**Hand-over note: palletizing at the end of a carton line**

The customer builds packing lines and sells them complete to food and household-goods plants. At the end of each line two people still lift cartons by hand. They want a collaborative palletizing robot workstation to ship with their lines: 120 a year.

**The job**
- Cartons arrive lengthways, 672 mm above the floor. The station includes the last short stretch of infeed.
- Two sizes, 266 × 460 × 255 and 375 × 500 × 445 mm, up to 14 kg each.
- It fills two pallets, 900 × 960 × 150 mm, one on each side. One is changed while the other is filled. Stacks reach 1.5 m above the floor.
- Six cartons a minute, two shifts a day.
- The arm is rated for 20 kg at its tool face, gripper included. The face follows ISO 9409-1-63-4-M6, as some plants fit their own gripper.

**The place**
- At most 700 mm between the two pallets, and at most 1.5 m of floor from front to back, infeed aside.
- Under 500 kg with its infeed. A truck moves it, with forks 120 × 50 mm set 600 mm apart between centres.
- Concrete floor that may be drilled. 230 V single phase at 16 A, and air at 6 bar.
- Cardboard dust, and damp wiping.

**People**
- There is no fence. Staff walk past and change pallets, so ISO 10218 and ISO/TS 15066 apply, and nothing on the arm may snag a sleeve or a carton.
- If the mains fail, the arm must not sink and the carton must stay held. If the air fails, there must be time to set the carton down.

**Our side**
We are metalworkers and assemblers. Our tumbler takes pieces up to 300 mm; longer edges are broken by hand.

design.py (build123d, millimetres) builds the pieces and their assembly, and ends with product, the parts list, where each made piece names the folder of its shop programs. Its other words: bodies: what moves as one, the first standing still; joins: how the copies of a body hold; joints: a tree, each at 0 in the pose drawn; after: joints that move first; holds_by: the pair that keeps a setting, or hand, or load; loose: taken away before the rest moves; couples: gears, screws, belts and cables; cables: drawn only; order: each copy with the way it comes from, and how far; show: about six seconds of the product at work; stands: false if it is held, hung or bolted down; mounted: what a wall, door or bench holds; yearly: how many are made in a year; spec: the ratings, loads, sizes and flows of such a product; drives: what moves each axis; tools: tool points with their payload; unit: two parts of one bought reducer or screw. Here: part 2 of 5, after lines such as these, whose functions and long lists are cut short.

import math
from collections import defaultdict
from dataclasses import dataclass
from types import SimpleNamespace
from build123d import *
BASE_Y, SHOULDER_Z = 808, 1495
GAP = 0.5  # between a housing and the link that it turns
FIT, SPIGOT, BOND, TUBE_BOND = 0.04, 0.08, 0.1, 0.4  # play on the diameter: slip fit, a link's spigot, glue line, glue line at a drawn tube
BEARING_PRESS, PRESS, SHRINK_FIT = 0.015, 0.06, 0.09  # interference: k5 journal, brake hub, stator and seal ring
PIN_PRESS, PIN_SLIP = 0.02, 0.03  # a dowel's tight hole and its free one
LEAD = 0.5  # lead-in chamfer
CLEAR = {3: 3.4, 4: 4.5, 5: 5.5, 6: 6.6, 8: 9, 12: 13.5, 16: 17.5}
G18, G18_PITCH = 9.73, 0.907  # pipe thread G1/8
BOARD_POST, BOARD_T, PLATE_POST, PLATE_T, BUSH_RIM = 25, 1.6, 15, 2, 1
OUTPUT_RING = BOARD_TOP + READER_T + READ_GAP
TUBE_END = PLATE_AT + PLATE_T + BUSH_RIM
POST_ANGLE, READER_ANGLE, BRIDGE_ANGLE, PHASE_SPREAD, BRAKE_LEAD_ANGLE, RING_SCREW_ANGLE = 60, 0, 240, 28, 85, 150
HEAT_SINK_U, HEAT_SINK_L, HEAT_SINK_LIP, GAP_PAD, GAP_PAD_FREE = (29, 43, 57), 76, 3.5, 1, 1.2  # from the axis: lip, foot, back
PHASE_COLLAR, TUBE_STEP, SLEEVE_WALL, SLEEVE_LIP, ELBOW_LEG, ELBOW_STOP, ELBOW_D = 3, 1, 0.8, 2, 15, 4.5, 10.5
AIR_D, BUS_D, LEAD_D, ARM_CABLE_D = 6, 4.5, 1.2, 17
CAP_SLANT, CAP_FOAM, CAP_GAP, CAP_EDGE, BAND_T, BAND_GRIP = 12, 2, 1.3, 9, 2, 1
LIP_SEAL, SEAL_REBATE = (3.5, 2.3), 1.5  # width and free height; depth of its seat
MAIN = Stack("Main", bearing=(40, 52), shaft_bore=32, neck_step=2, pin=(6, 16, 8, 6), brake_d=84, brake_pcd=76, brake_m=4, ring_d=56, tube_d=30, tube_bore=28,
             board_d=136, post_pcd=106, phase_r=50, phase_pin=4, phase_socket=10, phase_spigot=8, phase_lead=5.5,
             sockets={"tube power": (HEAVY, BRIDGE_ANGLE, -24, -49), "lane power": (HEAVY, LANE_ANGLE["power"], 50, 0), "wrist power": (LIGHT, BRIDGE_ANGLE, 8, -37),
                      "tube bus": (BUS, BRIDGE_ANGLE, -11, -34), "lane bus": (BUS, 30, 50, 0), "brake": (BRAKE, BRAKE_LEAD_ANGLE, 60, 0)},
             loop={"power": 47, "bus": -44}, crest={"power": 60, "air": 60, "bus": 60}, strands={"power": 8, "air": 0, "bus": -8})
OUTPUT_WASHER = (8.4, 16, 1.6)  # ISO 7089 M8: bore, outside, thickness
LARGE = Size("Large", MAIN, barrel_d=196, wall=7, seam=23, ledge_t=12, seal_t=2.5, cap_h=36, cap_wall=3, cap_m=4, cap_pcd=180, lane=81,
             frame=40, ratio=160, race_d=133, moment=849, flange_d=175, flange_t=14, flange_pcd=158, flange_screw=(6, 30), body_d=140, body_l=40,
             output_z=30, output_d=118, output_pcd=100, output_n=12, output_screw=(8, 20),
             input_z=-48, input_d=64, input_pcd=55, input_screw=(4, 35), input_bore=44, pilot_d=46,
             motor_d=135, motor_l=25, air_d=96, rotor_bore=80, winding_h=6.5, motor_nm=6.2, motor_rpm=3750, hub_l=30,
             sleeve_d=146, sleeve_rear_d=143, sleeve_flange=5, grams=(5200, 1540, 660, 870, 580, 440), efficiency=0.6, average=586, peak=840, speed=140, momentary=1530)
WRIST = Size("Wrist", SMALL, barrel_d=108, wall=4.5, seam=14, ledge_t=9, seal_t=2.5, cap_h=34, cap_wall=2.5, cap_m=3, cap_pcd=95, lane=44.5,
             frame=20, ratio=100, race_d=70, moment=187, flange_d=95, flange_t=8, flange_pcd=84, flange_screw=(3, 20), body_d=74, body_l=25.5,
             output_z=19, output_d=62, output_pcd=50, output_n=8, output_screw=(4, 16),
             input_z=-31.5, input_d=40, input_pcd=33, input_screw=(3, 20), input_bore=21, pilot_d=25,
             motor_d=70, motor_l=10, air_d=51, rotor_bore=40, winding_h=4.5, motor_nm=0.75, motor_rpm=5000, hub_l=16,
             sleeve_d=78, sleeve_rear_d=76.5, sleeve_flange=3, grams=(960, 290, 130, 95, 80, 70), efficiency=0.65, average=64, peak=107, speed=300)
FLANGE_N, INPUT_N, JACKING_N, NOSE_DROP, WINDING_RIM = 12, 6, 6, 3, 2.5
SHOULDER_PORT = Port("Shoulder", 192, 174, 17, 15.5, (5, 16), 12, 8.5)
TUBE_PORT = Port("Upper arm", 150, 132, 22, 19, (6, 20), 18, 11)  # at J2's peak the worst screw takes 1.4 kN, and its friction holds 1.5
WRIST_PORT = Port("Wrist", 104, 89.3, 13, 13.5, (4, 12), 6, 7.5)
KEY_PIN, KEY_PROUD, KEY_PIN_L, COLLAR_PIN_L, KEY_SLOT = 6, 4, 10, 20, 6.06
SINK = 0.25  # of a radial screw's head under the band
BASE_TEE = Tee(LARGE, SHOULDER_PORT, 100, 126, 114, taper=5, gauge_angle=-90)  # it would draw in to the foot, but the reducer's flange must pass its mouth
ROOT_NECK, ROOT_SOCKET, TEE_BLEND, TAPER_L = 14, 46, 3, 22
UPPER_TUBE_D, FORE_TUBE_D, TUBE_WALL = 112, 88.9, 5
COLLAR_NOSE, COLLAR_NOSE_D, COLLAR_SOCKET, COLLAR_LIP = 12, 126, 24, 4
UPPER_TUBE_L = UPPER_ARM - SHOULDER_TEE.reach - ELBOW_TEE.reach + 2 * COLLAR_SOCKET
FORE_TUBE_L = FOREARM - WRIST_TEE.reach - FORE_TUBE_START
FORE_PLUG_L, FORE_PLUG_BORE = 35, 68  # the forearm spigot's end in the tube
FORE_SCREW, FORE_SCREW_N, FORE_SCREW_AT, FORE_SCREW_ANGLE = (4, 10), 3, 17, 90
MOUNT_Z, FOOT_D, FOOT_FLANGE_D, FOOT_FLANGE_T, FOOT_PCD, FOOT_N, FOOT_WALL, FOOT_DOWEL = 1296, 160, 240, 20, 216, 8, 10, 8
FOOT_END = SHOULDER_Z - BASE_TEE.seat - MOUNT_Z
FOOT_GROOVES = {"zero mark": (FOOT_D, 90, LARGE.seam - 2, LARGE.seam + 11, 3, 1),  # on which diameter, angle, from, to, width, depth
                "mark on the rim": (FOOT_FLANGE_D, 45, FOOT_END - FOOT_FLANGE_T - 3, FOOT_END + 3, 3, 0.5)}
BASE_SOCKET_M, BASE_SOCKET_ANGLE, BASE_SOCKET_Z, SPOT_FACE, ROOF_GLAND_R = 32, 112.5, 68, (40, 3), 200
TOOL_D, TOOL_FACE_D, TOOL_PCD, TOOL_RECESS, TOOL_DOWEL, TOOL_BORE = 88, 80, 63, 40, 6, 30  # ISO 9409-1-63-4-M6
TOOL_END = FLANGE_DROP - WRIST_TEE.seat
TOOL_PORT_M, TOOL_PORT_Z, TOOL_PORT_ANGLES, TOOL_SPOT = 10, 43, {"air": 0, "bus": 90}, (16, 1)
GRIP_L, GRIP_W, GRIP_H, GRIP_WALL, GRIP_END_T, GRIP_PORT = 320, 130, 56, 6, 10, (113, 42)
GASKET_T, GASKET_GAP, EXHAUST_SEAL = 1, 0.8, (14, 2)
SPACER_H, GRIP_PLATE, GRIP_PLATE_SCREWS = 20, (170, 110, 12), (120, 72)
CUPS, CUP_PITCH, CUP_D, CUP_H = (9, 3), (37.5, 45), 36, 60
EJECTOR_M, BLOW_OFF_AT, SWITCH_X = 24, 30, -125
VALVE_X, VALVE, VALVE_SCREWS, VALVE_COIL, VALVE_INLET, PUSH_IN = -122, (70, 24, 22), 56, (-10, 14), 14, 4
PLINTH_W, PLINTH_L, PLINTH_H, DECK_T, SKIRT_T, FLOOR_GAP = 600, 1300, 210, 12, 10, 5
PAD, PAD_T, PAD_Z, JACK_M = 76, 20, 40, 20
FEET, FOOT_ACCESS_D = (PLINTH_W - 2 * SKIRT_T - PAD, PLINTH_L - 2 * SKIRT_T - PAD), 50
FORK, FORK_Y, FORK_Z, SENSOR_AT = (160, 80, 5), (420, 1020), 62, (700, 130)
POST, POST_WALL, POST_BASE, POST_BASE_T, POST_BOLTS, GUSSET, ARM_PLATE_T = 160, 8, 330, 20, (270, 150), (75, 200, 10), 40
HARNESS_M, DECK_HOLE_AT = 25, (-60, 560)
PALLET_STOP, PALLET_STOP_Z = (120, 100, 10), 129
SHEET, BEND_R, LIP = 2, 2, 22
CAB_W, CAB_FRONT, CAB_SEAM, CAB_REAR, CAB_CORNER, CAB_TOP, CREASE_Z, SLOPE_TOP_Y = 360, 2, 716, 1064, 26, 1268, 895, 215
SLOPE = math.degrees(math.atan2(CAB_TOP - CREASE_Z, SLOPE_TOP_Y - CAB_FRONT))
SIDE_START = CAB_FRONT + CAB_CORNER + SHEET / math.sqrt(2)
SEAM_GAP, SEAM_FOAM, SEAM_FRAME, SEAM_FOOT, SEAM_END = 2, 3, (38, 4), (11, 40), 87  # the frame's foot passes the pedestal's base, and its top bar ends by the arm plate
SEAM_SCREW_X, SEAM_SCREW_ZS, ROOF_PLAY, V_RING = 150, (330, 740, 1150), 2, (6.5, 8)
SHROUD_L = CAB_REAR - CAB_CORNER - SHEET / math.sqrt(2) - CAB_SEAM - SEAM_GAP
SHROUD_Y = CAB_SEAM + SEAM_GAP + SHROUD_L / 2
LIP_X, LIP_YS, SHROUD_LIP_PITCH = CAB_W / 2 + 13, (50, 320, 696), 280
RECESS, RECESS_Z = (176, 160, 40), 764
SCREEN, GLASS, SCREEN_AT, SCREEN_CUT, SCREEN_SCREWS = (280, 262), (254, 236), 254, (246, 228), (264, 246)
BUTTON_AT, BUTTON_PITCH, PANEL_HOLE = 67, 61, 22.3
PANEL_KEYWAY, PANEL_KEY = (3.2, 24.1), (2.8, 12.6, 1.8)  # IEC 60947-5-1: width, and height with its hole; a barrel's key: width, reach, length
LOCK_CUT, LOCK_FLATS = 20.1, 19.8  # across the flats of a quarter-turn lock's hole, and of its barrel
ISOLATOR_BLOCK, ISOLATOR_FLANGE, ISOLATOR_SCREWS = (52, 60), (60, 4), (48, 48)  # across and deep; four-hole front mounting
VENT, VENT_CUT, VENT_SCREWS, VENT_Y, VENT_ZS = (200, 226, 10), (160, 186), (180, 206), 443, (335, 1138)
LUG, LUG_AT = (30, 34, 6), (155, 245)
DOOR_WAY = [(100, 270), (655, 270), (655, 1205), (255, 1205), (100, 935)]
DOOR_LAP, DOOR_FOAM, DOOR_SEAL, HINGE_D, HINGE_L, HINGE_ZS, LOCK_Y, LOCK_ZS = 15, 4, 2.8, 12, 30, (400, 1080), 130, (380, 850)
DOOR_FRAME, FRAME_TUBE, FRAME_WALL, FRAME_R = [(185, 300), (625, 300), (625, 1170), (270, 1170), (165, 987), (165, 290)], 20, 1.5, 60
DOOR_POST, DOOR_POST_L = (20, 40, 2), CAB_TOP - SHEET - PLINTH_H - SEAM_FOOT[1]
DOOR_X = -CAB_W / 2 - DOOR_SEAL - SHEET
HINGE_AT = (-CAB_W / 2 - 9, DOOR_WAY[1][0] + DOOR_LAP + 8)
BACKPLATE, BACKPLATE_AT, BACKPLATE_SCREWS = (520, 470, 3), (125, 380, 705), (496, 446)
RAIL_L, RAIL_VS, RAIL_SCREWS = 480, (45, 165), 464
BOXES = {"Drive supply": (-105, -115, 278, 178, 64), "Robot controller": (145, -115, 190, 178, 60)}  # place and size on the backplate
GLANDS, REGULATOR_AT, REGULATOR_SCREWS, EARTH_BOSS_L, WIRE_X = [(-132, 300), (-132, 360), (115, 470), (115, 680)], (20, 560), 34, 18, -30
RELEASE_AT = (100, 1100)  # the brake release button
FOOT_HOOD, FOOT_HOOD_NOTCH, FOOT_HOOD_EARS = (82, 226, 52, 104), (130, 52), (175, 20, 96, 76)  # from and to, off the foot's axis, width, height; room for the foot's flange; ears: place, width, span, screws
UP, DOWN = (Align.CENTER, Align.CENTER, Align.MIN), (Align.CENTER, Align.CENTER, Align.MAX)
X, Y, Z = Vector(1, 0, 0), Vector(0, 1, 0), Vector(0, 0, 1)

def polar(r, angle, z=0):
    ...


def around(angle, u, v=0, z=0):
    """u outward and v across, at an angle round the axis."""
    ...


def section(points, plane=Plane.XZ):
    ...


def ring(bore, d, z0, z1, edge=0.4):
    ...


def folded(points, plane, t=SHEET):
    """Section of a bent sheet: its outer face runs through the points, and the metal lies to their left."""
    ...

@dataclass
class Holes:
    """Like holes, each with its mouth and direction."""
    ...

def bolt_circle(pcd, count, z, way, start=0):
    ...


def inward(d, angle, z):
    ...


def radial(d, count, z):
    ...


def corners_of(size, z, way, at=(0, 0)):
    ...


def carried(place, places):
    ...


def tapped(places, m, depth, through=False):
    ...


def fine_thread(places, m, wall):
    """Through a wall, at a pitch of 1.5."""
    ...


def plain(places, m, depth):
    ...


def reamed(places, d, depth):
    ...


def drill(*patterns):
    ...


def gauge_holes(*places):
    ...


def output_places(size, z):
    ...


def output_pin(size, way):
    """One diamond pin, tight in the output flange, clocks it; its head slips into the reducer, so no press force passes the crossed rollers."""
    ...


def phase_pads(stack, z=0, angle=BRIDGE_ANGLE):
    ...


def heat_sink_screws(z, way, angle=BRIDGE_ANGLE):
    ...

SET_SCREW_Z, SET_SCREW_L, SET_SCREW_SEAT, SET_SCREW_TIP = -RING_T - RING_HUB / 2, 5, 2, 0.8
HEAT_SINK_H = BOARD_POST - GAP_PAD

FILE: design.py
def heat_sink_holes():
    return [Holes([(at, -Z) for at in phase_pads(MAIN, HEAT_SINK_H, 0)], MAIN.phase_socket + 1, HEAT_SINK_H + 0.5),
            Holes(heat_sink_screws(HEAT_SINK_H, -Z, 0), CLEAR[3], HEAT_SINK_H + 0.5, countersink=round(2.24 * 3 + 2 * SINK, 1))]


def make_heat_sink():
    """It stands on the cartridge beside the brake, and reaches under the bridge's transistors."""
    lip, foot, back = HEAT_SINK_U
    under = HEAT_SINK_H - HEAT_SINK_LIP
    with BuildPart() as sink:
        extrude(section([(foot, 0), (back, 0), (back, HEAT_SINK_H), (lip, HEAT_SINK_H), (lip, under), (foot, under)]), amount=HEAT_SINK_L / 2, both=True)
        drill(*heat_sink_holes())
    return sink.part


def make_gap_pad():
    lip, _, back = HEAT_SINK_U
    with BuildPart() as pad:
        with BuildSketch():
            with Locations(((lip + back) / 2, 0)):
                Rectangle(back - lip, HEAT_SINK_L - 4)
            with Locations(*phase_pads(MAIN, 0, 0)):
                Circle(MAIN.phase_socket / 2, mode=Mode.SUBTRACT)
        extrude(amount=GAP_PAD_FREE)
    return pad.part


def make_cable_plate(stack):
    """Three arms that steady the cable tube."""
    with BuildPart() as plate:
        with BuildSketch() as sketch:
            Circle(stack.tube_d / 2 + 6)
            with PolarLocations(stack.post_pcd / 4, 3, POST_ANGLE):
                SlotCenterToCenter(stack.post_pcd / 2, 9)
            Circle(stack.tube_d / 2 + 2, mode=Mode.SUBTRACT)
            with PolarLocations(stack.post_pcd / 2, 3, POST_ANGLE):
                Circle(CLEAR[3] / 2, mode=Mode.SUBTRACT)
            with PolarLocations(stack.post_pcd / 3, 3, POST_ANGLE):
                SlotOverall(7, 3, mode=Mode.SUBTRACT)
        extrude(amount=PLATE_T)
    return plate.part


def make_bush(stack):
    bore, r = stack.tube_d / 2, stack.tube_d / 2 + 2
    with BuildPart() as bush:
        revolve(section([(bore, -BUSH_RIM, 0.4), (r + 2, -BUSH_RIM), (r + 2, 0), (r, 0), (r, PLATE_T), (r + 0.4, PLATE_T), (r - 0.3, PLATE_T + 1.5), (bore, PLATE_T + 1.5, 0.3)]), Axis.Z)
    return bush.part


def web_top(size):
    return size.seam + GAP + (WRIST_PORT if size is WRIST else SHOULDER_PORT).depth


def cable_tube_ends(size):
    return size.rear_z - TUBE_END, web_top(size) - 1.5


def cable_tube_seat(size):
    stack = size.stack
    return Holes([inward(stack.tube_d + TUBE_STEP, 0, size.rear_z - OUTPUT_RING + SET_SCREW_Z)], SET_SCREW_SEAT, 3)


def make_cable_tube(size):
    stack, (rear, front), shoulder = size.stack, cable_tube_ends(size), size.rear_z - OUTPUT_RING
    bore, journal, r = stack.tube_bore / 2, (stack.tube_d - FIT) / 2, (stack.tube_d + TUBE_STEP - BOND) / 2
    with BuildPart() as tube:
        revolve(section([(bore, rear, 0.3), (journal, rear, 0.3), (journal, shoulder), (r, shoulder), (r, front, 0.3), (bore, front, 0.3)]), Axis.Z)
        drill(cable_tube_seat(size))
    return tube.part


def make_edge_sleeve(stack):
    """Bonded into each end of a cable tube, so that the harness bends over round nylon."""
    bore, r, rim = stack.tube_bore / 2 - SLEEVE_WALL, (stack.tube_bore - TUBE_BOND) / 2, stack.tube_d / 2 - 0.1
    with BuildPart() as sleeve:
        revolve(section([(bore, -8), (r, -8, 0.3), (r, 0), (rim, 0), (rim, SLEEVE_LIP), (bore, SLEEVE_LIP)]), Axis.Z)
        fillet(sleeve.edges().filter_by(GeomType.CIRCLE).group_by(Axis.Z)[-1].sort_by(SortBy.RADIUS)[0], 1.5)
    return sleeve.part


def make_air_elbow():
    """The leg along z turns on a ball bearing, so that the air tube in the joint isn't twisted."""
    with BuildPart() as elbow:
        with Locations((0, 0, -ELBOW_D / 2)):
            Cylinder(ELBOW_D / 2, ELBOW_LEG + ELBOW_D / 2, align=UP)
        chamfer(elbow.edges().filter_by(GeomType.CIRCLE), 1)
        with Locations(Plane.YZ):
            Cylinder(ELBOW_D / 2 - 1.2, ELBOW_LEG, align=UP)
        with Locations(Plane.XY.offset(-AIR_D / 2), Plane.YZ):
            Cylinder(AIR_D / 2 - 1, 2 * ELBOW_LEG, align=UP, mode=Mode.SUBTRACT)
        with Locations(Plane.XY.offset(ELBOW_STOP), Plane.YZ.offset(ELBOW_STOP)):
            Cylinder(AIR_D / 2, ELBOW_LEG, align=UP, mode=Mode.SUBTRACT)
    return elbow.part


def seal_ring_profile(size):
    """It lies between its shoulder and the next link, and holds the lip seal against that link's face."""
    r, bore, low, rebate = size.flange_d / 2 + 2 + SHRINK_FIT / 2, size.body_d / 2 + 0.1, size.seam - size.seal_t, size.body_d / 2 + LIP_SEAL[0] + 0.3
    return [(bore, low), (r, low, LEAD), (r, size.seam), (rebate, size.seam), (rebate, size.seam - SEAL_REBATE), (bore, size.seam - SEAL_REBATE)]


def jacking_threads(size):
    """Screws in them bear on the reducer's flange, between its own screws, and lift the seal ring out; in use, set screws plug them."""
    return tapped(bolt_circle(size.flange_pcd + 4, JACKING_N, size.seam, -Z, 30), 3, size.seal_t, True)


def make_seal_ring(size):
    with BuildPart() as seal:
        revolve(section(seal_ring_profile(size)), Axis.Z)
        drill(jacking_threads(size))
    return seal.part


def make_lip_seal(size):
    """Its body is stretched 3% onto the reducer's nose, and drawn as it sits; its lip is drawn free, 0.3 into the face that it runs on."""
    w, h = LIP_SEAL
    return make_turned([(size.body_d / 2 + u, z) for u, z in ((0, 0), (w, 0), (w, 0.7), (1.2, 0.7), (w, h - 0.4), (w - 0.3, h), (1, 1.2), (0, 1.2))])


def make_o_ring(bore, cord):
    with BuildPart() as seal:
        Torus((bore + cord) / 2, cord / 2)
    return seal.part


def output_side(size):
    """What each output flange has toward its reducer: the cable tube's socket, a pilot, and a skirt round the nose."""
    stack, top, step = size.stack, web_top(size), size.output_z - NOSE_DROP + 1
    socket, pilot, skirt = (stack.tube_d + TUBE_STEP) / 2, (size.output_d + FIT / 2) / 2, size.body_d / 2 + 0.4
    return [(stack.tube_bore / 2, top, 0.8), (stack.tube_bore / 2, top - 1.5), (socket, top - 1.5), (socket, size.output_z, LEAD), (pilot, size.output_z), (pilot, step, LEAD), (skirt, step), (skirt, size.seam + GAP)]


def output_flange_profile(size, port):
    r = (port.bore - SPIGOT) / 2
    return [*output_side(size), (r, size.seam + GAP, 0.3), (r, web_top(size), 0.8)]


def output_holes(size):
    return plain(output_places(size, web_top(size)), size.output_screw[0], web_top(size) - size.output_z)


def output_pin_hole(size):
    return reamed(output_pin(size, Z), size.stack.pin[0] - PIN_PRESS, web_top(size) - size.output_z + 1)


def key_pin_holes(d, depth, *zs):
    return reamed([inward(d, 0, z) for z in zs], KEY_PIN - PIN_PRESS, depth)


def output_flange_holes(size, port):
    reach, d, z = port.screw[1] - (port.d - port.bore) / 2 + BAND_T + SINK, port.bore - SPIGOT, size.seam + GAP + port.screw_at
    return [output_holes(size), output_pin_hole(size), tapped(radial(d, port.count, z), port.screw[0], math.ceil(reach + 1)), key_pin_holes(d, KEY_PIN_L - KEY_PROUD + 1, z)]


def make_output_flange(size, port):
    with BuildPart() as flange:
        revolve(section(output_flange_profile(size, port)), Axis.Z)
        drill(*output_flange_holes(size, port))
    return flange.part


def make_output_washer():
    bore, d, thickness = OUTPUT_WASHER
    with BuildPart() as washer:
        Cylinder(d / 2, thickness, align=UP)
        Hole(bore / 2)
    return washer.part


# ---- Foot, tubes and tool flange ----
def foot_profile():
    r, shoulder = FOOT_D / 2, FOOT_END - FOOT_FLANGE_T
    return [*output_side(LARGE), (r, LARGE.seam + GAP, 1), (r, shoulder, 3), (FOOT_FLANGE_D / 2, shoulder, 1.5), (FOOT_FLANGE_D / 2, FOOT_END, 1),
            (r - FOOT_WALL, FOOT_END, 1), (r - FOOT_WALL, web_top(LARGE), 5)]


def base_socket_thread():
    return fine_thread([inward(FOOT_D - 2 * SPOT_FACE[1], -BASE_SOCKET_ANGLE, BASE_SOCKET_Z)], BASE_SOCKET_M, FOOT_WALL)


def foot_holes():
    return [output_holes(LARGE), plain(bolt_circle(FOOT_PCD, FOOT_N, FOOT_END - FOOT_FLANGE_T, Z), 12, FOOT_FLANGE_T), output_pin_hole(LARGE),
            reamed(bolt_circle(FOOT_PCD, 2, FOOT_END, -Z, 22.5), FOOT_DOWEL + PIN_SLIP, 13), gauge_holes(inward(FOOT_D, BASE_TEE.gauge_angle, LARGE.output_z + 4)), base_socket_thread()]


def foot_spot_face():
    return Holes([inward(FOOT_D, -BASE_SOCKET_ANGLE, BASE_SOCKET_Z)], *SPOT_FACE)


def make_foot():
    with BuildPart() as foot:
        revolve(section(foot_profile()), Axis.Z)
        for d, angle, z0, z1, width, depth in FOOT_GROOVES.values():
            with BuildSketch(Plane(polar(d / 2, angle, (z0 + z1) / 2), x_dir=Z, z_dir=polar(1, angle))):
                SlotCenterToCenter(z1 - z0, width)
            extrude(amount=-depth, mode=Mode.SUBTRACT)
        drill(foot_spot_face(), *foot_holes())
    return foot.part


BASE_SOCKET_L, BASE_PLUG_L = 22, 62


def make_base_socket():
    r = BASE_SOCKET_M / 2
    return make_turned([(0, -BASE_SOCKET_L), (r - 2, -BASE_SOCKET_L, 1), (r - 2, -9), (r, -9, LEAD), (r, 0), (r + 3, 0), (r + 3, 4, LEAD), (r - 1, 4), (r - 1, 18, 1), (0, 18)])


def make_base_plug():
    r = BASE_SOCKET_M / 2
    return make_turned([(0, 18), (r - 0.95, 18), (r - 0.95, 5), (r + 3, 5, 1), (r + 3, 28, 1), (r, 28), (r, 50, 1), (r - 3, 50), (r - 3, BASE_PLUG_L, 2), (0, BASE_PLUG_L)])


def collar_profile():
    r, bore, end, lip = (TUBE_PORT.bore - SPIGOT) / 2, (UPPER_TUBE_D + TUBE_BOND) / 2, COLLAR_SOCKET + COLLAR_LIP, UPPER_TUBE_D / 2 - TUBE_WALL
    return [(bore, -COLLAR_NOSE, 1), (COLLAR_NOSE_D / 2, -COLLAR_NOSE, 2), (COLLAR_NOSE_D / 2, -3), (r, -3, 1), (r, TUBE_PORT.depth, 0.8), (bore + 3.5, TUBE_PORT.depth),
            (bore + 3.5, end, LEAD), (lip, end, LEAD), (lip, COLLAR_SOCKET), (bore, COLLAR_SOCKET)]


def collar_holes():
    """The key pin goes on through the tube, and clocks the collar while its glue sets."""
    d, wall = TUBE_PORT.bore - SPIGOT, (TUBE_PORT.bore - UPPER_TUBE_D) / 2
    return [tapped(radial(d, TUBE_PORT.count, TUBE_PORT.screw_at), TUBE_PORT.screw[0], wall, True), key_pin_holes(d, wall + 2, TUBE_PORT.screw_at)]


def make_collar():
    with BuildPart() as collar:
        revolve(section(collar_profile()), Axis.Z)
        drill(*collar_holes())
    return collar.part


def upper_tube_holes():
    inset = COLLAR_SOCKET - TUBE_PORT.screw_at
    ends = (inset, UPPER_TUBE_L - inset)
    return [Holes([p for z in ends for p in radial(UPPER_TUBE_D, TUBE_PORT.count, z)], CLEAR[TUBE_PORT.screw[0]], TUBE_WALL + 1),
            reamed([inward(UPPER_TUBE_D, 0, z) for z in ends], KEY_PIN + PIN_SLIP, TUBE_WALL + 2)]


def fore_screws(d, end):
    return [inward(d, FORE_SCREW_ANGLE + 360 * k / FORE_SCREW_N, end - FORE_SCREW_AT) for k in range(FORE_SCREW_N)]


def fore_tube_holes():
    z, m = ROOT_SOCKET - WRIST_PORT.screw_at, FORE_SCREW[0]
    return [tapped(radial(FORE_TUBE_D, WRIST_PORT.count, z), WRIST_PORT.screw[0], TUBE_WALL, True), key_pin_holes(FORE_TUBE_D, TUBE_WALL + 2, z),
            Holes(fore_screws(FORE_TUBE_D, FORE_TUBE_L), CLEAR[m], TUBE_WALL + 2, countersink=round(2.24 * m + 2 * SINK, 1))]


FORE_PLUG_D = FORE_TUBE_D - 2 * TUBE_WALL - TUBE_BOND


def fore_spigot_profile():
    """Bonded and screwed into the tube, whose end is at z = 0. It enters J4's housing dry, like an output flange, so that J4 comes off whole."""
    r, plug, bore = (WRIST_PORT.bore - SPIGOT) / 2, FORE_PLUG_D / 2, FORE_PLUG_BORE / 2
    return [(bore, -FORE_PLUG_L, 1), (plug, -FORE_PLUG_L, 1), (plug, 0), (r, 0, 0.3), (r, WRIST_PORT.depth, 0.8), (bore, WRIST_PORT.depth, 1)]


def fore_spigot_holes():
    d, z = WRIST_PORT.bore - SPIGOT, WRIST_PORT.screw_at
    return [tapped(radial(d, WRIST_PORT.count, z), WRIST_PORT.screw[0], (d - FORE_PLUG_BORE) / 2, True), key_pin_holes(d, KEY_PIN_L - KEY_PROUD + 1, z),
            tapped(fore_screws(FORE_PLUG_D, 0), FORE_SCREW[0], (FORE_PLUG_D - FORE_PLUG_BORE) / 2, True)]


def make_fore_spigot():
    with BuildPart() as spigot:
        revolve(section(fore_spigot_profile()), Axis.Z)
        drill(*fore_spigot_holes())
    return spigot.part


def make_arm_tube(d, length, holes):
    with BuildPart() as tube:
        revolve(ring(d - 2 * TUBE_WALL, d, 0, length, 0.3), Axis.Z)
        drill(*holes)
    return tube.part


def make_upper_tube():
    return make_arm_tube(UPPER_TUBE_D, UPPER_TUBE_L, upper_tube_holes())


def make_fore_tube():
    return make_arm_tube(FORE_TUBE_D, FORE_TUBE_L, fore_tube_holes())


def tool_flange_profile():
    r, face = TOOL_D / 2, (TOOL_FACE_D - FIT / 2) / 2
    return [*output_side(WRIST), (r, WRIST.seam + GAP, 1), (r, TOOL_END - 7, 1.5), (face, TOOL_END - 7), (face, TOOL_END, LEAD), (TOOL_RECESS / 2, TOOL_END, 0.3),
            (TOOL_RECESS / 2, TOOL_END - 7), (TOOL_BORE / 2, TOOL_END - 7, LEAD), (TOOL_BORE / 2, web_top(WRIST))]


def tool_ports(sunk=TOOL_SPOT[1]):
    """Air and bus leave the tool flange by its side."""
    return [inward(TOOL_D - 2 * sunk, angle, TOOL_PORT_Z) for angle in TOOL_PORT_ANGLES.values()]


def tool_spot_faces():
    return Holes(tool_ports(0), *TOOL_SPOT)


def tool_flange_holes():
    return [Holes(output_places(WRIST, TOOL_END), 7.5, TOOL_END - web_top(WRIST)), output_holes(WRIST), output_pin_hole(WRIST),
            tapped(bolt_circle(TOOL_PCD, 4, TOOL_END, -Z, 45), 6, 15), reamed(bolt_circle(TOOL_PCD, 1, TOOL_END, -Z, 90), TOOL_DOWEL - PIN_PRESS, 9),
            Holes(tool_ports(), TOOL_PORT_M - 1, (TOOL_D - TOOL_BORE) / 2 + 1, TOOL_PORT_M, 10, pitch=1), gauge_holes(inward(TOOL_D, 90, WRIST.output_z + 4))]


def make_tool_flange():
    with BuildPart() as flange:
        revolve(section(tool_flange_profile()), Axis.Z)
        drill(tool_spot_faces(), *tool_flange_holes())
    return flange.part


TOOL_PORT_L, FITTING_L, TOOL_PLUG_OUT = 8, 16, Vector(22, 0, 19)


def make_air_fitting(m, thread_l):
    """A push-in fitting for the 6 mm tube."""
    with BuildPart() as fitting:
        with BuildSketch():
            RegularPolygon(6.5, 6, major_radius=False)
        extrude(amount=7)
        revolve(section([(0, FITTING_L), (5.5, FITTING_L, 1), (5.5, 0), (m / 2, 0), (m / 2, -thread_l, LEAD), (0, -thread_l)]), Axis.Z)
        Hole(AIR_D / 2 - 1, 2 * FITTING_L)
    return fitting.part


def make_tool_socket():  # IEC 61076-2-104, M8
    r = TOOL_PORT_M / 2
    return make_turned([(0, -TOOL_PORT_L), (r, -TOOL_PORT_L, LEAD), (r, 0), (6.5, 0), (6.5, 3, LEAD), (4, 3), (4, 10, LEAD), (0, 10)])


def make_tool_plug():
    with BuildPart() as plug:
        revolve(section([(0, 10), (4.05, 10), (4.05, 4), (5.5, 4, LEAD), (5.5, TOOL_PLUG_OUT.Z + 6, 1), (0, TOOL_PLUG_OUT.Z + 6)]), Axis.Z)
        with Locations(Plane(TOOL_PLUG_OUT, z_dir=X)):
            Cylinder(4.5, TOOL_PLUG_OUT.X, align=DOWN)
    return plug.part


# ---- Gripper; z is 0 on the tool flange's face ----
def spacer_profile():
    r, pilot, bore = TOOL_FACE_D / 2, (TOOL_RECESS - FIT) / 2, TOOL_BORE / 2
    return [(bore, 5, LEAD), (pilot, 5, LEAD), (pilot, 0), (r, 0, LEAD), (r, -SPACER_H, LEAD), (bore, -SPACER_H, LEAD)]


def spacer_holes():
    return [plain(bolt_circle(TOOL_PCD, 4, 0, -Z, 45), 6, SPACER_H), reamed(bolt_circle(TOOL_PCD, 1, 0, -Z, 90), TOOL_DOWEL + PIN_SLIP, 9)]


def make_gripper_spacer():
    with BuildPart() as spacer:
        revolve(section(spacer_profile()), Axis.Z)
        drill(*spacer_holes())
    return spacer.part


def gripper_plate_holes():
    t = GRIP_PLATE[2]
    return [Holes(bolt_circle(TOOL_PCD, 4, 0, Z, 45), CLEAR[6], t + 0.5, countersink=13.8), plain(corners_of(GRIP_PLATE_SCREWS, t, -Z), 6, t)]


def make_plate(size, radius=0, holes=()):
    with BuildPart() as plate:
        with BuildSketch():
            RectangleRounded(*size[:2], radius) if radius else Rectangle(*size[:2])
        extrude(amount=size[2])
        drill(*holes)
    return plate.part


def make_gripper_plate():
    return make_plate(GRIP_PLATE, 8, gripper_plate_holes())

def gripper_section():
    """Outline and vacuum chamber of the extrusion: two T-slots on top, two grooves in each side."""
    w, h, wall, slot = GRIP_W / 2, GRIP_H / 2, GRIP_WALL, GRIP_PLATE_SCREWS[1] / 2
    half = [(w - 1, -h), (w, 1 - h), (w, -14), (w - 1.5, -14), (w - 1.5, -11), (w, -11), (w, 3), (w - 3, 3), (w - 3, 9), (w, 9), (w, h - 1), (w - 1, h),
            *[(slot + u, h - v) for u, v in ((3.3, 0), (3.3, 2.5), (6.5, 2.5), (6.5, 8.5), (-6.5, 8.5), (-6.5, 2.5), (-3.3, 2.5), (-3.3, 0))]]
    room = [(w - 15, wall - h), (w - 15, 12 - h), (w - 13, 14 - h), (w - wall, 14 - h), (w - wall, h - 14), (slot - 8, h - 14), (slot - 11, h - 11), (slot - 11, h - wall)]
    return [points + [(-u, v) for u, v in points[::-1]] for points in (half, room)]


def cup_places():
    return [(Vector((i - (CUPS[0] - 1) / 2) * CUP_PITCH[0], (j - (CUPS[1] - 1) / 2) * CUP_PITCH[1], -GRIP_H / 2), Z) for i in range(CUPS[0]) for j in range(CUPS[1])]


def gripper_ends():
    return [Location(Plane((way * GRIP_L / 2, 0, 0), x_dir=Y * way, z_dir=X * way)) for way in (-1, 1)]


def pipe_threads(places, wall):
    return Holes(places, 8.8, wall + 3, G18, wall + 2, pitch=G18_PITCH)


def gripper_profile_holes():
    ports = pipe_threads(cup_places() + [(Vector(SWITCH_X, 0, GRIP_H / 2), -Z)], GRIP_WALL)
    return [ports, tapped([p for end in gripper_ends() for p in carried(end, corners_of(GRIP_PORT, 0, -Z))], 5, 12)]


def make_gripper_profile():
    outer, room = gripper_section()
    with BuildPart() as profile:
        with BuildSketch(Plane.YZ):
            Polygon(*outer, align=None)
            Polygon(*room, align=None, mode=Mode.SUBTRACT)
        extrude(amount=GRIP_L / 2, both=True)
        drill(*gripper_profile_holes())
    return profile.part


def gripper_end_holes():
    """Beside the ejector lies the port for the blow-off air; at the silencer's end it is plugged."""
    return [plain(corners_of(GRIP_PORT, GRIP_END_T, -Z), 5, GRIP_END_T), fine_thread([(Z * GRIP_END_T, -Z)], EJECTOR_M, GRIP_END_T),
            pipe_threads([(Vector(-BLOW_OFF_AT, 0, GRIP_END_T), -Z)], GRIP_END_T)]


def make_gripper_end():
    return make_plate((GRIP_W, GRIP_H, GRIP_END_T), 2, gripper_end_holes())


def make_gripper_gasket():
    """It follows the chamber, and so shuts the ends of the T-slots off from the vacuum."""
    with BuildPart() as gasket:
        with BuildSketch():
            RectangleRounded(GRIP_W - 1, GRIP_H - 1, 2)
            Polygon(*gripper_section()[1], align=None, mode=Mode.SUBTRACT)
            with GridLocations(*GRIP_PORT, 2, 2):
                Circle(CLEAR[5] / 2, mode=Mode.SUBTRACT)
        extrude(amount=GASKET_T)
    return gasket.part


def make_turned(points):
    """A round bought part, from its section."""
    with BuildPart() as part:
        revolve(section(points), Axis.Z)
    return part.part


def make_cup():
    """Its flat lip spreads 0.4 when it is pressed on; a hex key reaches the stem through its mouth."""
    lip, fold, waist = CUP_D / 2, CUP_D / 2 - 1, 11
    outer = [(fold, -26), (waist, -31), (fold, -37), (waist, -43), (fold, -49), (waist, 3.5 - CUP_H), (lip, 1 - CUP_H), (lip, -CUP_H)]
    inner = [(u - 2.5, z) for u, z in outer[::-1]]
    with BuildPart() as cup:
        revolve(section([(2.5, GRIP_WALL), (G18 / 2, GRIP_WALL, LEAD), (G18 / 2, 0), (7.5, 0), (7.5, -16), *outer, *inner[:1], *inner[2:], (2.5, -18)]), Axis.Z)
        with BuildSketch(Plane.XY.offset(-10)):
            RegularPolygon(3, 6, major_radius=False)
        extrude(amount=-10, mode=Mode.SUBTRACT)
    return cup.part


def make_port_plug():
    with BuildPart() as plug:
        revolve(section([(0, 3), (7, 3, LEAD), (7, 0), (G18 / 2, 0), (G18 / 2, -8, LEAD), (0, -8)]), Axis.Z)
        with BuildSketch(Plane.XY.offset(3)):
            RegularPolygon(2.5, 6, major_radius=False)
        extrude(amount=-5, mode=Mode.SUBTRACT)
    return plug.part


EJECTOR_TAIL, EXHAUST_D, EXHAUST_SEAL_Z = GRIP_L + GRIP_END_T - 6, 17, -24


def make_ejector():
    """Its air inlet looks along +z; it draws through the ports in its barrel, each with a screen and a non-return flap, and blows out of its tail."""
    r = EJECTOR_M / 2
    with BuildPart() as ejector:
        revolve(section([(3, 14), (7, 14, 1), (7, 4), (r + 3, 4, 1), (r + 3, 0), (r, 0), (r, -GRIP_END_T), (r - 1.5, -GRIP_END_T), (r - 1.5, -EJECTOR_TAIL, 1), (EXHAUST_D / 2, -EJECTOR_TAIL, LEAD),
                         (EXHAUST_D / 2, -40), (1, -25), (1, -5), (3, 0)]), Axis.Z)
        with Locations(*[Pos(0, 0, -z) * Rot(90, 0, 0) for z in (55, 85, 115)]):
            Cylinder(4, 2 * r, mode=Mode.SUBTRACT)
    return ejector.part


def make_silencer():
    """Its spigot plugs into the ejector's tail, so that no exhaust reaches the chamber."""
    r, spigot, root, z = EJECTOR_M / 2, EXHAUST_D / 2 - 0.1, EXHAUST_SEAL[0] / 2, EXHAUST_SEAL_Z
    return make_turned([(5.5, 12), (r + 3, 12, 2), (r + 3, 0), (r, 0), (r, -GRIP_END_T), (spigot, -GRIP_END_T),
                        (spigot, z + 1.4), (root, z + 1.4), (root, z - 1.4), (spigot, z - 1.4), (spigot, z - 5, LEAD), (5.5, z - 5)])


def valve_screws():
    return [(Vector(k * VALVE_SCREWS / 2, 0, VALVE[2]), -Z) for k in (-1, 1)]


def valve_outlet(side):
    return Vector(-VALVE[0] / 2 - PUSH_IN, side * VALVE[1] / 4, VALVE[2] / 2)


def make_valve():
    """Two valves in one body: the air comes in on top, and leaves at the end for the ejector or for blowing off."""
    with BuildPart() as valve:
        Box(*VALVE, align=UP)
        fillet(valve.edges().filter_by(Axis.X), 2)
        with Locations((VALVE_COIL[0], 0, VALVE[2])):
            Box(24, 20, VALVE_COIL[1], align=UP)
        with Locations(Plane((VALVE_INLET, 0, VALVE[2] + PUSH_IN)), *[Plane(valve_outlet(side), z_dir=-X) for side in (-1, 1)]):
            Cylinder(5.5, PUSH_IN, align=DOWN)
        drill(plain(valve_screws(), 6, VALVE[2]))
    return valve.part


def make_slot_nut():
    return make_plate((16, 12, 5), 1, [Holes([(Z * 5, -Z)], 6, 5)])


def make_vacuum_switch():
    return make_turned([(0, -GRIP_WALL), (G18 / 2, -GRIP_WALL, LEAD), (G18 / 2, 0), (8, 0), (8, 6), (11, 6), (11, 26, 2), (0, 26)])


# ---- Plinth and pedestal ----
SKIRT_H = PLINTH_H - DECK_T - FLOOR_GAP
POST_Z = PLINTH_H + POST_BASE_T
POST_L = MOUNT_Z - ARM_PLATE_T - POST_Z


def post_bolts(z, y=0):
    return corners_of(POST_BOLTS, z, -Z, (0, y)) + corners_of(POST_BOLTS[::-1], z, -Z, (0, y))


def deck_holes():
    ys = [*LIP_YS, SHROUD_Y - SHROUD_LIP_PITCH / 2, SHROUD_Y + SHROUD_LIP_PITCH / 2]
    return [tapped([(Vector(side * LIP_X, y, DECK_T), -Z) for side in (-1, 1) for y in ys], 6, DECK_T, True), fine_thread([(Vector(*DECK_HOLE_AT, DECK_T), -Z)], HARNESS_M, DECK_T)]


def make_deck():
    with BuildPart() as deck:
        with BuildSketch():
            with Locations((0, PLINTH_L / 2)):
                Rectangle(PLINTH_W, PLINTH_L)
                with GridLocations(*FEET, 2, 2):
                    Circle(FOOT_ACCESS_D / 2, mode=Mode.SUBTRACT)
            with Locations(*[at for at, _ in post_bolts(0, BASE_Y)]):
                Circle(CLEAR[16] / 2, mode=Mode.SUBTRACT)
        extrude(amount=DECK_T)
        drill(*deck_holes())
    return deck.part


def sensor_hole(at, t):
    return Holes([(at, -Z)], 17, t + 4, 18, t + 2, pitch=1)


def plinth_side_holes():
    return [sensor_hole(Vector(SENSOR_AT[0], SENSOR_AT[1] - FLOOR_GAP, SKIRT_T), SKIRT_T)]


def make_plinth_side():
    with BuildPart() as side:
        with BuildSketch():
            Rectangle(PLINTH_L, SKIRT_H, align=(Align.MIN, Align.MIN))
            with Locations(*[(y, FORK_Z - FLOOR_GAP) for y in FORK_Y]):
                RectangleRounded(FORK[0] - 2 * FORK[2], FORK[1] - 2 * FORK[2], FORK[2], mode=Mode.SUBTRACT)
        extrude(amount=SKIRT_T)
        drill(*plinth_side_holes())
    return side.part


def make_plinth_end():
    return make_plate((PLINTH_W - 2 * SKIRT_T, SKIRT_H, SKIRT_T))


def make_pallet_stop():
    """A pallet is pushed along the plinth until its deck meets the edge on y = 0."""
    w, length, t = PALLET_STOP
    with BuildPart() as stop:
        with BuildSketch() as shape:
            Polygon((0, 0), (w, 0), (w, 25), (0, length), align=None)
            fillet(shape.vertices().group_by(Axis.X)[-1], 8)
        extrude(amount=t)
    return stop.part


def make_box_tube(w, h, wall, length):
    with BuildPart() as tube:
        with BuildSketch():
            RectangleRounded(w, h, 2 * wall)
            RectangleRounded(w - 2 * wall, h - 2 * wall, wall, mode=Mode.SUBTRACT)
        extrude(amount=length)
    return tube.part


def make_fork_tube():
    return make_box_tube(*FORK, PLINTH_W - 2 * SKIRT_T)


def pad_holes():
    return [fine_thread([(Z * PAD_T, -Z)], JACK_M, PAD_T)]


def make_foot_pad():
    return make_plate((PAD, PAD, PAD_T), 0, pad_holes())


def doubler_holes():
    return [tapped(post_bolts(POST_BASE_T), 16, POST_BASE_T, True)]


def make_deck_doubler():
    return make_plate((POST_BASE, POST_BASE, POST_BASE_T), 15, doubler_holes())


def make_post_base():
    return make_plate((POST_BASE, POST_BASE, POST_BASE_T), 15, [plain(post_bolts(POST_BASE_T), 16, POST_BASE_T)])


def make_post():
    return make_box_tube(POST, POST, POST_WALL, POST_L)


def make_gusset():
    w, h, t = GUSSET
    with BuildPart() as gusset:
        with BuildSketch():
            Polygon((12, 0), (w, 0), (w, 15), (15, h), (0, h), (0, 12), align=None)
        extrude(amount=t)
    return gusset.part


def arm_plate_profile():
    return [(30, 0, 1), (FOOT_FLANGE_D / 2, 0, 1), (FOOT_FLANGE_D / 2, ARM_PLATE_T, 1), (30, ARM_PLATE_T, 1)]


def arm_plate_holes():
    return [tapped(bolt_circle(FOOT_PCD, FOOT_N, ARM_PLATE_T, -Z), 12, 24), reamed(bolt_circle(FOOT_PCD, 2, ARM_PLATE_T, -Z, -22.5), FOOT_DOWEL - PIN_PRESS, 11)]


def make_arm_plate():
    with BuildPart() as plate:
        revolve(section(arm_plate_profile()), Axis.Z)
        drill(*arm_plate_holes())
    return plate.part


def make_levelling_foot():
    """Hollow for an M10 floor anchor; foot, lock nut and anchor are worked through the hole in the deck."""
    with BuildPart() as foot:
        revolve(section([(0, 0), (32, 0), (32, 6), (16, 16), (JACK_M / 2, 18), (JACK_M / 2, 100, 1.5), (0, 100)]), Axis.Z)
        with BuildSketch(Plane.XY.offset(100)):
            RegularPolygon(7.5, 6, major_radius=False)
        extrude(amount=12)
        Hole(5.25, 120)
    return foot.part


def make_sensor():
    return make_turned([(0, -50), (7, -50, 1), (7, -40), (9, -40, LEAD), (9, 0), (10.5, 0), (10.5, 3, 1), (0, 3)])


# ---- Cabinet, in the station's frame ----
CONSOLE = Plane((0, CAB_FRONT, CREASE_Z), x_dir=X, z_dir=(0, -math.sin(math.radians(SLOPE)), math.cos(math.radians(SLOPE))))
HALF, FLAT_HALF, WALL_TOP = CAB_W / 2, CAB_W / 2 - CAB_CORNER, CAB_TOP - SHEET
BUTTON_XS = [k * BUTTON_PITCH for k in range(-2, 3)]


def under_slope(y):
    return CREASE_Z + (y - CAB_FRONT) * math.tan(math.radians(SLOPE)) - SHEET / math.cos(math.radians(SLOPE))


def make_console_front():
    top, tangent = CREASE_Z - SHEET * math.cos(math.radians(SLOPE)), (BEND_R + SHEET) * math.tan(math.radians(22.5))
    wide, high = CAB_CORNER * math.sqrt(2), under_slope(CAB_FRONT + CAB_CORNER + 0.8)
    with BuildPart() as front:
        extrude(folded([(-HALF, CAB_FRONT + CAB_CORNER), (-FLAT_HALF, CAB_FRONT), (FLAT_HALF, CAB_FRONT), (HALF, CAB_FRONT + CAB_CORNER)], Plane.XY.offset(PLINTH_H)), amount=top - PLINTH_H, dir=Z)
        for side in (-1, 1):  # the corner strips run up to the slope
            with BuildSketch(Plane((side * FLAT_HALF, CAB_FRONT, 0), x_dir=(side, 1, 0), z_dir=(1, -side, 0))):
                Polygon((tangent, top), (wide, top), (wide, high), align=None)
            extrude(amount=SHEET, dir=(-side, 1, 0))
        with Locations((0, CAB_FRONT, RECESS_Z)):
            Box(RECESS[0], 3 * SHEET, RECESS[1], mode=Mode.SUBTRACT)
    return front.part


def side_wall(y0, y1, lip_ys):
    """A right-hand wall with its lip turned outward."""
    with BuildPart() as wall:
        extrude(folded([(HALF - SHEET, WALL_TOP), (HALF - SHEET, PLINTH_H), (HALF + LIP, PLINTH_H)], Plane.XZ.offset(-y0)), amount=y1 - y0, dir=Y)
        with Locations(*[(LIP_X, y, PLINTH_H + SHEET) for y in lip_ys]):
            Hole(CLEAR[6] / 2 + 0.2, SHEET)
    return wall.part


def make_console_side(right):
    wall, knee = side_wall(SIDE_START, CAB_SEAM, LIP_YS), SLOPE_TOP_Y + SHEET * math.tan(math.radians(SLOPE / 2))
    with BuildPart() as side:
        add(wall if right else mirror(wall, Plane.YZ, mode=Mode.PRIVATE))
        with BuildSketch(Plane.YZ) as shape:
            Polygon((0, 0), (PLINTH_L, 0), (PLINTH_L, WALL_TOP), (knee, WALL_TOP), (0, under_slope(0)), align=None)
            fillet(shape.vertices().sort_by_distance((knee, WALL_TOP, 0))[0], BEND_R + 0.5)
            if right:
                with Locations(*[(VENT_Y, z) for z in VENT_ZS]):
                    RectangleRounded(*VENT_CUT, 3, mode=Mode.SUBTRACT)
                    with GridLocations(*VENT_SCREWS, 2, 2):
                        Circle(CLEAR[4] / 2, mode=Mode.SUBTRACT)
            else:
                add(door_shape(0), mode=Mode.SUBTRACT)
        extrude(amount=CAB_W, both=True, mode=Mode.INTERSECT)
    return side.part


def make_console_top():
    run = CAB_CORNER / math.cos(math.radians(SLOPE))
    with BuildPart() as top:
        extrude(folded([(CAB_SEAM, CAB_TOP), (SLOPE_TOP_Y, CAB_TOP), (CAB_FRONT, CREASE_Z)], Plane.YZ), amount=HALF, both=True)
        with BuildSketch(CONSOLE):
            for side in (-1, 1):
                Polygon(*[(side * FLAT_HALF, 0), (side * HALF, 0), (side * HALF, run)][::side], align=None)
            with Locations((0, SCREEN_AT)):
                RectangleRounded(*SCREEN_CUT, 3)
                with GridLocations(*SCREEN_SCREWS, 2, 2):
                    Circle(CLEAR[4] / 2)
            with Locations(*[(x, BUTTON_AT) for x in BUTTON_XS]):
                Circle(PANEL_HOLE / 2)
            with Locations(*[(x, BUTTON_AT) for x in BUTTON_XS[:2]]):  # keyways for the key switch and the emergency stop
                Rectangle(PANEL_KEYWAY[0], PANEL_KEYWAY[1] - PANEL_HOLE / 2, align=(Align.CENTER, Align.MIN))
        extrude(amount=2 * SHEET, both=True, mode=Mode.SUBTRACT)
        with Locations((0, BASE_Y, CAB_TOP)):
            Hole(FOOT_FLANGE_D / 2 + ROOF_PLAY, 2 * SHEET)
    return top.part


def make_recess():
    """A tray behind the front's opening; its floor's inner face lies on z = 0, and its walls rise to the front."""
    w, h, depth = RECESS[0] / 2 + SHEET, RECESS[1] / 2 + SHEET, RECESS[2] - SHEET
    with BuildPart() as tray:
        for plane, across, along in ((Plane.XZ, w, h), (Plane.YZ, h, w)):
            extrude(folded([(-across, depth), (-across, -SHEET), (across, -SHEET), (across, depth)], plane), amount=along - BEND_R - SHEET, both=True)
        Hole(PANEL_HOLE / 2, 2 * SHEET)
        drill(plain(corners_of(ISOLATOR_SCREWS, 0, -Z), 3, SHEET))
    return tray.part


def make_lug():
    """It lifts the console alone; the whole station is lifted by its fork tubes."""
    w, h, t = LUG
    with BuildPart() as lug:
        with BuildSketch():
            Rectangle(w, h - w / 2, align=(Align.CENTER, Align.MIN))
            with Locations((0, h - w / 2)):
                Circle(w / 2)
                Circle(7, mode=Mode.SUBTRACT)
        extrude(amount=t)
    return lug.part


def make_shroud_side():
    return side_wall(-SHROUD_L / 2, SHROUD_L / 2, (-SHROUD_LIP_PITCH / 2, SHROUD_LIP_PITCH / 2))


SHROUD_CORNERS = [(HALF, CAB_REAR - CAB_CORNER), (FLAT_HALF, CAB_REAR), (-FLAT_HALF, CAB_REAR), (-HALF, CAB_REAR - CAB_CORNER)]


def make_shroud_back():
    with BuildPart() as back:
        extrude(folded(SHROUD_CORNERS, Plane.XY.offset(PLINTH_H)), amount=WALL_TOP - PLINTH_H, dir=Z)
        with BuildSketch(Plane.XZ.offset(-CAB_REAR)):
            with Locations(*GLANDS):
                Circle(10.25)
            with Locations(REGULATOR_AT):
                with GridLocations(REGULATOR_SCREWS, 0, 2, 1):
                    Circle(CLEAR[6] / 2)
            with Locations(RELEASE_AT):
                Circle(PANEL_HOLE / 2)
        extrude(amount=2 * SHEET, both=True, mode=Mode.SUBTRACT)
    return back.part


ROOF_GLAND = polar(ROOF_GLAND_R, BASE_SOCKET_ANGLE) + Y * BASE_Y
HOOD_NUTS = [around(BASE_SOCKET_ANGLE, FOOT_HOOD_EARS[0], k * FOOT_HOOD_EARS[3] / 2) + Y * BASE_Y for k in (-1, 1)]


def make_shroud_roof():
    start = SHROUD_Y - SHROUD_L / 2
    with BuildPart() as roof:
        with BuildSketch(Plane.XY.offset(WALL_TOP)):
            Polygon((-HALF, start), (HALF, start), *SHROUD_CORNERS, align=None)
            with Locations((0, BASE_Y)):
                Circle(FOOT_FLANGE_D / 2 + ROOF_PLAY, mode=Mode.SUBTRACT)
            with Locations(ROOF_GLAND):
                Circle(HARNESS_M / 2 + 0.25, mode=Mode.SUBTRACT)
            with Locations(*HOOD_NUTS):
                Circle(CLEAR[6] / 2, mode=Mode.SUBTRACT)
        extrude(amount=SHEET)
    return roof.part


def foot_hood_holes():
    return plain([(Vector(FOOT_HOOD_EARS[0], k * FOOT_HOOD_EARS[3] / 2, SHEET), -Z) for k in (-1, 1)], 6, SHEET)


def make_foot_hood():
    """It covers the arm's plug and cable, and is open toward the foot; x points away from the foot's axis, and z is 0 on the roof."""
    (start, end, w, h), (notch, notch_h), (ear_at, ear_w, span, _) = FOOT_HOOD, FOOT_HOOD_NOTCH, FOOT_HOOD_EARS
    side, inner = w / 2, w / 2 - SHEET
    with BuildPart() as hood:
        with BuildSketch() as plan:
            Polygon((start, -side), (end, -side), (end, side), (start, side), align=None)
            fillet(plan.vertices().group_by(Axis.X)[-1], 12)
        extrude(amount=h)
        fillet(hood.edges().group_by(Axis.Z)[-1], 1.5)
        with BuildSketch():
            with Locations((ear_at, 0)):
                RectangleRounded(ear_w, span, 8)
        extrude(amount=SHEET)
        with BuildSketch() as room:
            Polygon((start - SHEET, -inner), (end - SHEET, -inner), (end - SHEET, inner), (start - SHEET, inner), align=None)
            fillet(room.vertices().group_by(Axis.X)[-1], 12 - SHEET)
        extrude(amount=h - SHEET, mode=Mode.SUBTRACT)
        with Locations((start, 0, 0)):
            Box(2 * (notch - start), 2 * w, notch_h, align=UP, mode=Mode.SUBTRACT)
        drill(foot_hood_holes())
    return hood.part


def make_seam_frame():
    """A flange along wall and roof, on both sides of the seam between console and shroud; here y is the height."""
    (w, t), (foot_w, foot_h), wall = SEAM_FRAME, SEAM_FOOT, HALF - SHEET
    with BuildPart() as frame:
        with BuildSketch() as shape:
            Polygon((wall, PLINTH_H), (wall, WALL_TOP), (SEAM_END, WALL_TOP), (SEAM_END, WALL_TOP - w), (wall - w, WALL_TOP - w),
                    (wall - w, PLINTH_H + foot_h), (wall - foot_w, PLINTH_H + foot_h), (wall - foot_w, PLINTH_H), align=None)
            fillet([v for v in shape.vertices() if PLINTH_H < v.Y < WALL_TOP], 5)
            with Locations(*[(SEAM_SCREW_X, z) for z in SEAM_SCREW_ZS]):
                Circle(CLEAR[6] / 2 + 0.2, mode=Mode.SUBTRACT)
        extrude(amount=t)
    return frame.part


def make_seam_gasket():
    """It fills the seam flush with the skin, from the deck to under the V-ring; spacers between the frames set its squeeze at a third."""
    w, end = SEAM_FOOT[0] + SHEET, SEAM_END - 6
    with BuildPart() as gasket:
        with BuildSketch():
            Polygon((HALF, PLINTH_H), (HALF, CAB_TOP), (end, CAB_TOP), (end, CAB_TOP - w), (HALF - w, CAB_TOP - w), (HALF - w, PLINTH_H), align=None)
        extrude(amount=SEAM_FOAM)
    return gasket.part


def make_seam_spacer():
    return make_turned([(3.5, 0), (7, 0), (7, SEAM_GAP), (3.5, SEAM_GAP)])


def make_v_ring():
    """Stretched onto the arm plate, it sheds water over the gap round it; its lip is drawn 0.5 into the roof, on which z is 0."""
    w, h = V_RING
    return make_turned([(FOOT_FLANGE_D / 2 + u, z) for u, z in ((-BAND_GRIP, h), (w - 2, h), (w - 1, 4), (1.5, 4), (w, 0.3), (w - 0.6, -0.5), (-BAND_GRIP, 4))])


def make_door_post():
    """It stands behind the hinges, and keeps the jamb straight under the door's weight and against the gasket."""
    return make_box_tube(*DOOR_POST, DOOR_POST_L)


def door_shape(lap):
    with BuildSketch() as shape:
        Polygon(*DOOR_WAY, align=None)
        fillet(shape.vertices(), 5)
        if lap:
            offset(amount=lap)
    return shape.sketch


def lock_hole():
    """Its two flats keep the lock's barrel from turning."""
    with BuildSketch() as hole:
        Circle(PANEL_HOLE / 2)
        Rectangle(2 * PANEL_HOLE, LOCK_CUT, mode=Mode.INTERSECT)
    return hole.sketch


def make_door():
    hole = lock_hole()
    with BuildPart() as door:
        with BuildSketch(Plane.YZ.offset(DOOR_X)):
            add(door_shape(DOOR_LAP))
            with Locations(*[(LOCK_Y, z) for z in LOCK_ZS]):
                add(hole, mode=Mode.SUBTRACT)
        extrude(amount=SHEET)
    return door.part


def make_door_frame():
    """A hoop of square tube behind the door keeps it flat against the gasket."""
    with BuildPart() as frame:
        with BuildLine(Plane.YZ.offset(DOOR_X + SHEET + FRAME_TUBE / 2)) as path:
            FilletPolyline(*DOOR_FRAME, radius=FRAME_R)
        with BuildSketch(Plane(path.line @ 0, x_dir=Z, z_dir=Y)):
            RectangleRounded(FRAME_TUBE, FRAME_TUBE, 2 * FRAME_WALL)
            RectangleRounded(FRAME_TUBE - 2 * FRAME_WALL, FRAME_TUBE - 2 * FRAME_WALL, FRAME_WALL, mode=Mode.SUBTRACT)
        sweep(path=path.line)
    return frame.part


def make_door_gasket():
    with BuildPart() as gasket:
        with BuildSketch(Plane.YZ.offset(DOOR_X + SHEET)):
            add(door_shape(DOOR_LAP - 3))
            add(door_shape(2), mode=Mode.SUBTRACT)
        extrude(amount=DOOR_FOAM)
    return gasket.part


def make_hinge_half(moving):
    with BuildPart() as half:
        Cylinder(HINGE_D / 2, HINGE_L, align=UP if moving else DOWN)
        with Locations((DOOR_X - HINGE_AT[0], 0, 0) if moving else (0, 0, 0)):
            if moving:
                Box(3, 22, HINGE_L, align=(Align.MAX, Align.MAX, Align.MIN))
            else:
                Box(-HALF - HINGE_AT[0], 6, HINGE_L, align=(Align.MIN, Align.CENTER, Align.MAX))
        Cylinder(3.6 if moving else 3.5, 22 if moving else 21, align=UP, mode=Mode.SUBTRACT if moving else Mode.ADD)
    return half.part


LOCK_L = 18


def make_lock_barrel():
    with BuildPart() as barrel:
        revolve(section([(7.05, 4), (14, 4, 1.5), (14, 0), (11, 0), (11, -LOCK_L, LEAD), (5.05, -LOCK_L), (5.05, -2), (7.05, -2)]), Axis.Z)
        with GridLocations(0, LOCK_FLATS + PANEL_HOLE, 1, 2):
            Box(PANEL_HOLE, PANEL_HOLE, LOCK_L, align=DOWN, mode=Mode.SUBTRACT)
    return barrel.part


def make_lock_spindle():
    with BuildPart() as spindle:
        revolve(section([(0, 4), (7, 4, LEAD), (7, -2), (5, -2), (5, -LOCK_L - 0.1), (0, -LOCK_L - 0.1)]), Axis.Z)
        with Locations((0, 0, -LOCK_L - 0.1)):
            Box(7, 7, 2.8, align=DOWN)
        with Locations((0, 0, 4)):
            Box(2, 12, 5, mode=Mode.SUBTRACT)
        drill(lock_thread())
    return spindle.part


def lock_thread():
    return tapped([(Z * (-LOCK_L - 2.9), Z)], 5, 9)


def make_lock_tongue():
    low, high, reach = -LOCK_L - 0.1, -2 * SHEET - DOOR_SEAL, LOCK_Y - DOOR_WAY[0][0] + 12
    with BuildPart() as tongue:
        extrude(section([(-9, low), (17, low), (21, high), (reach, high), (reach, high - 3), (23, high - 3), (19, low - 3), (-9, low - 3)]), amount=9, both=True)
        for side in (-1, 1):  # ramps that draw the door in
            extrude(section([(side * 2, high), (side * 9, high - 2.2), (side * 9, high)], Plane.YZ.offset(reach)), amount=16, dir=-X, mode=Mode.SUBTRACT)
        extrude(section([(reach - 7, high), (reach, high - 2.2), (reach, high)]), amount=9, both=True, mode=Mode.SUBTRACT)
        Box(7.05, 7.05, 3 * LOCK_L, mode=Mode.SUBTRACT)
    return tongue.part


def box_screws(name):
    u, v, w, h, _ = BOXES[name]
    return corners_of((w - 40, h - 40), 0, Z, (u, v))


def rail_screws():
    return [(Vector(k * RAIL_SCREWS / 2, v, 0), -Z) for v in RAIL_VS for k in (-1, 1)]


def backplate_holes():
    t = BACKPLATE[2]
    return [plain(corners_of(BACKPLATE_SCREWS, t, -Z), 6, t), plain([(at + Z * t, -Z) for name in BOXES for at, _ in box_screws(name)], 4, t),
            plain([(at + Z * t, way) for at, way in rail_screws()], 4, t)]


def make_backplate():
    return make_plate(BACKPLATE, 4, backplate_holes())


def make_din_rail():  # IEC 60715, 35 x 7.5
    half = [(13.5, 0), (13.5, 6.5), (17.5, 6.5), (17.5, 7.5), (12.5, 7.5), (12.5, 1)]
    with BuildPart() as rail:
        extrude(section(half + [(-u, v) for u, v in half[::-1]], Plane.YZ), amount=RAIL_L / 2, both=True)
        with GridLocations(RAIL_SCREWS, 0, 2, 1):
            Hole(CLEAR[4] / 2, 2)
    return rail.part
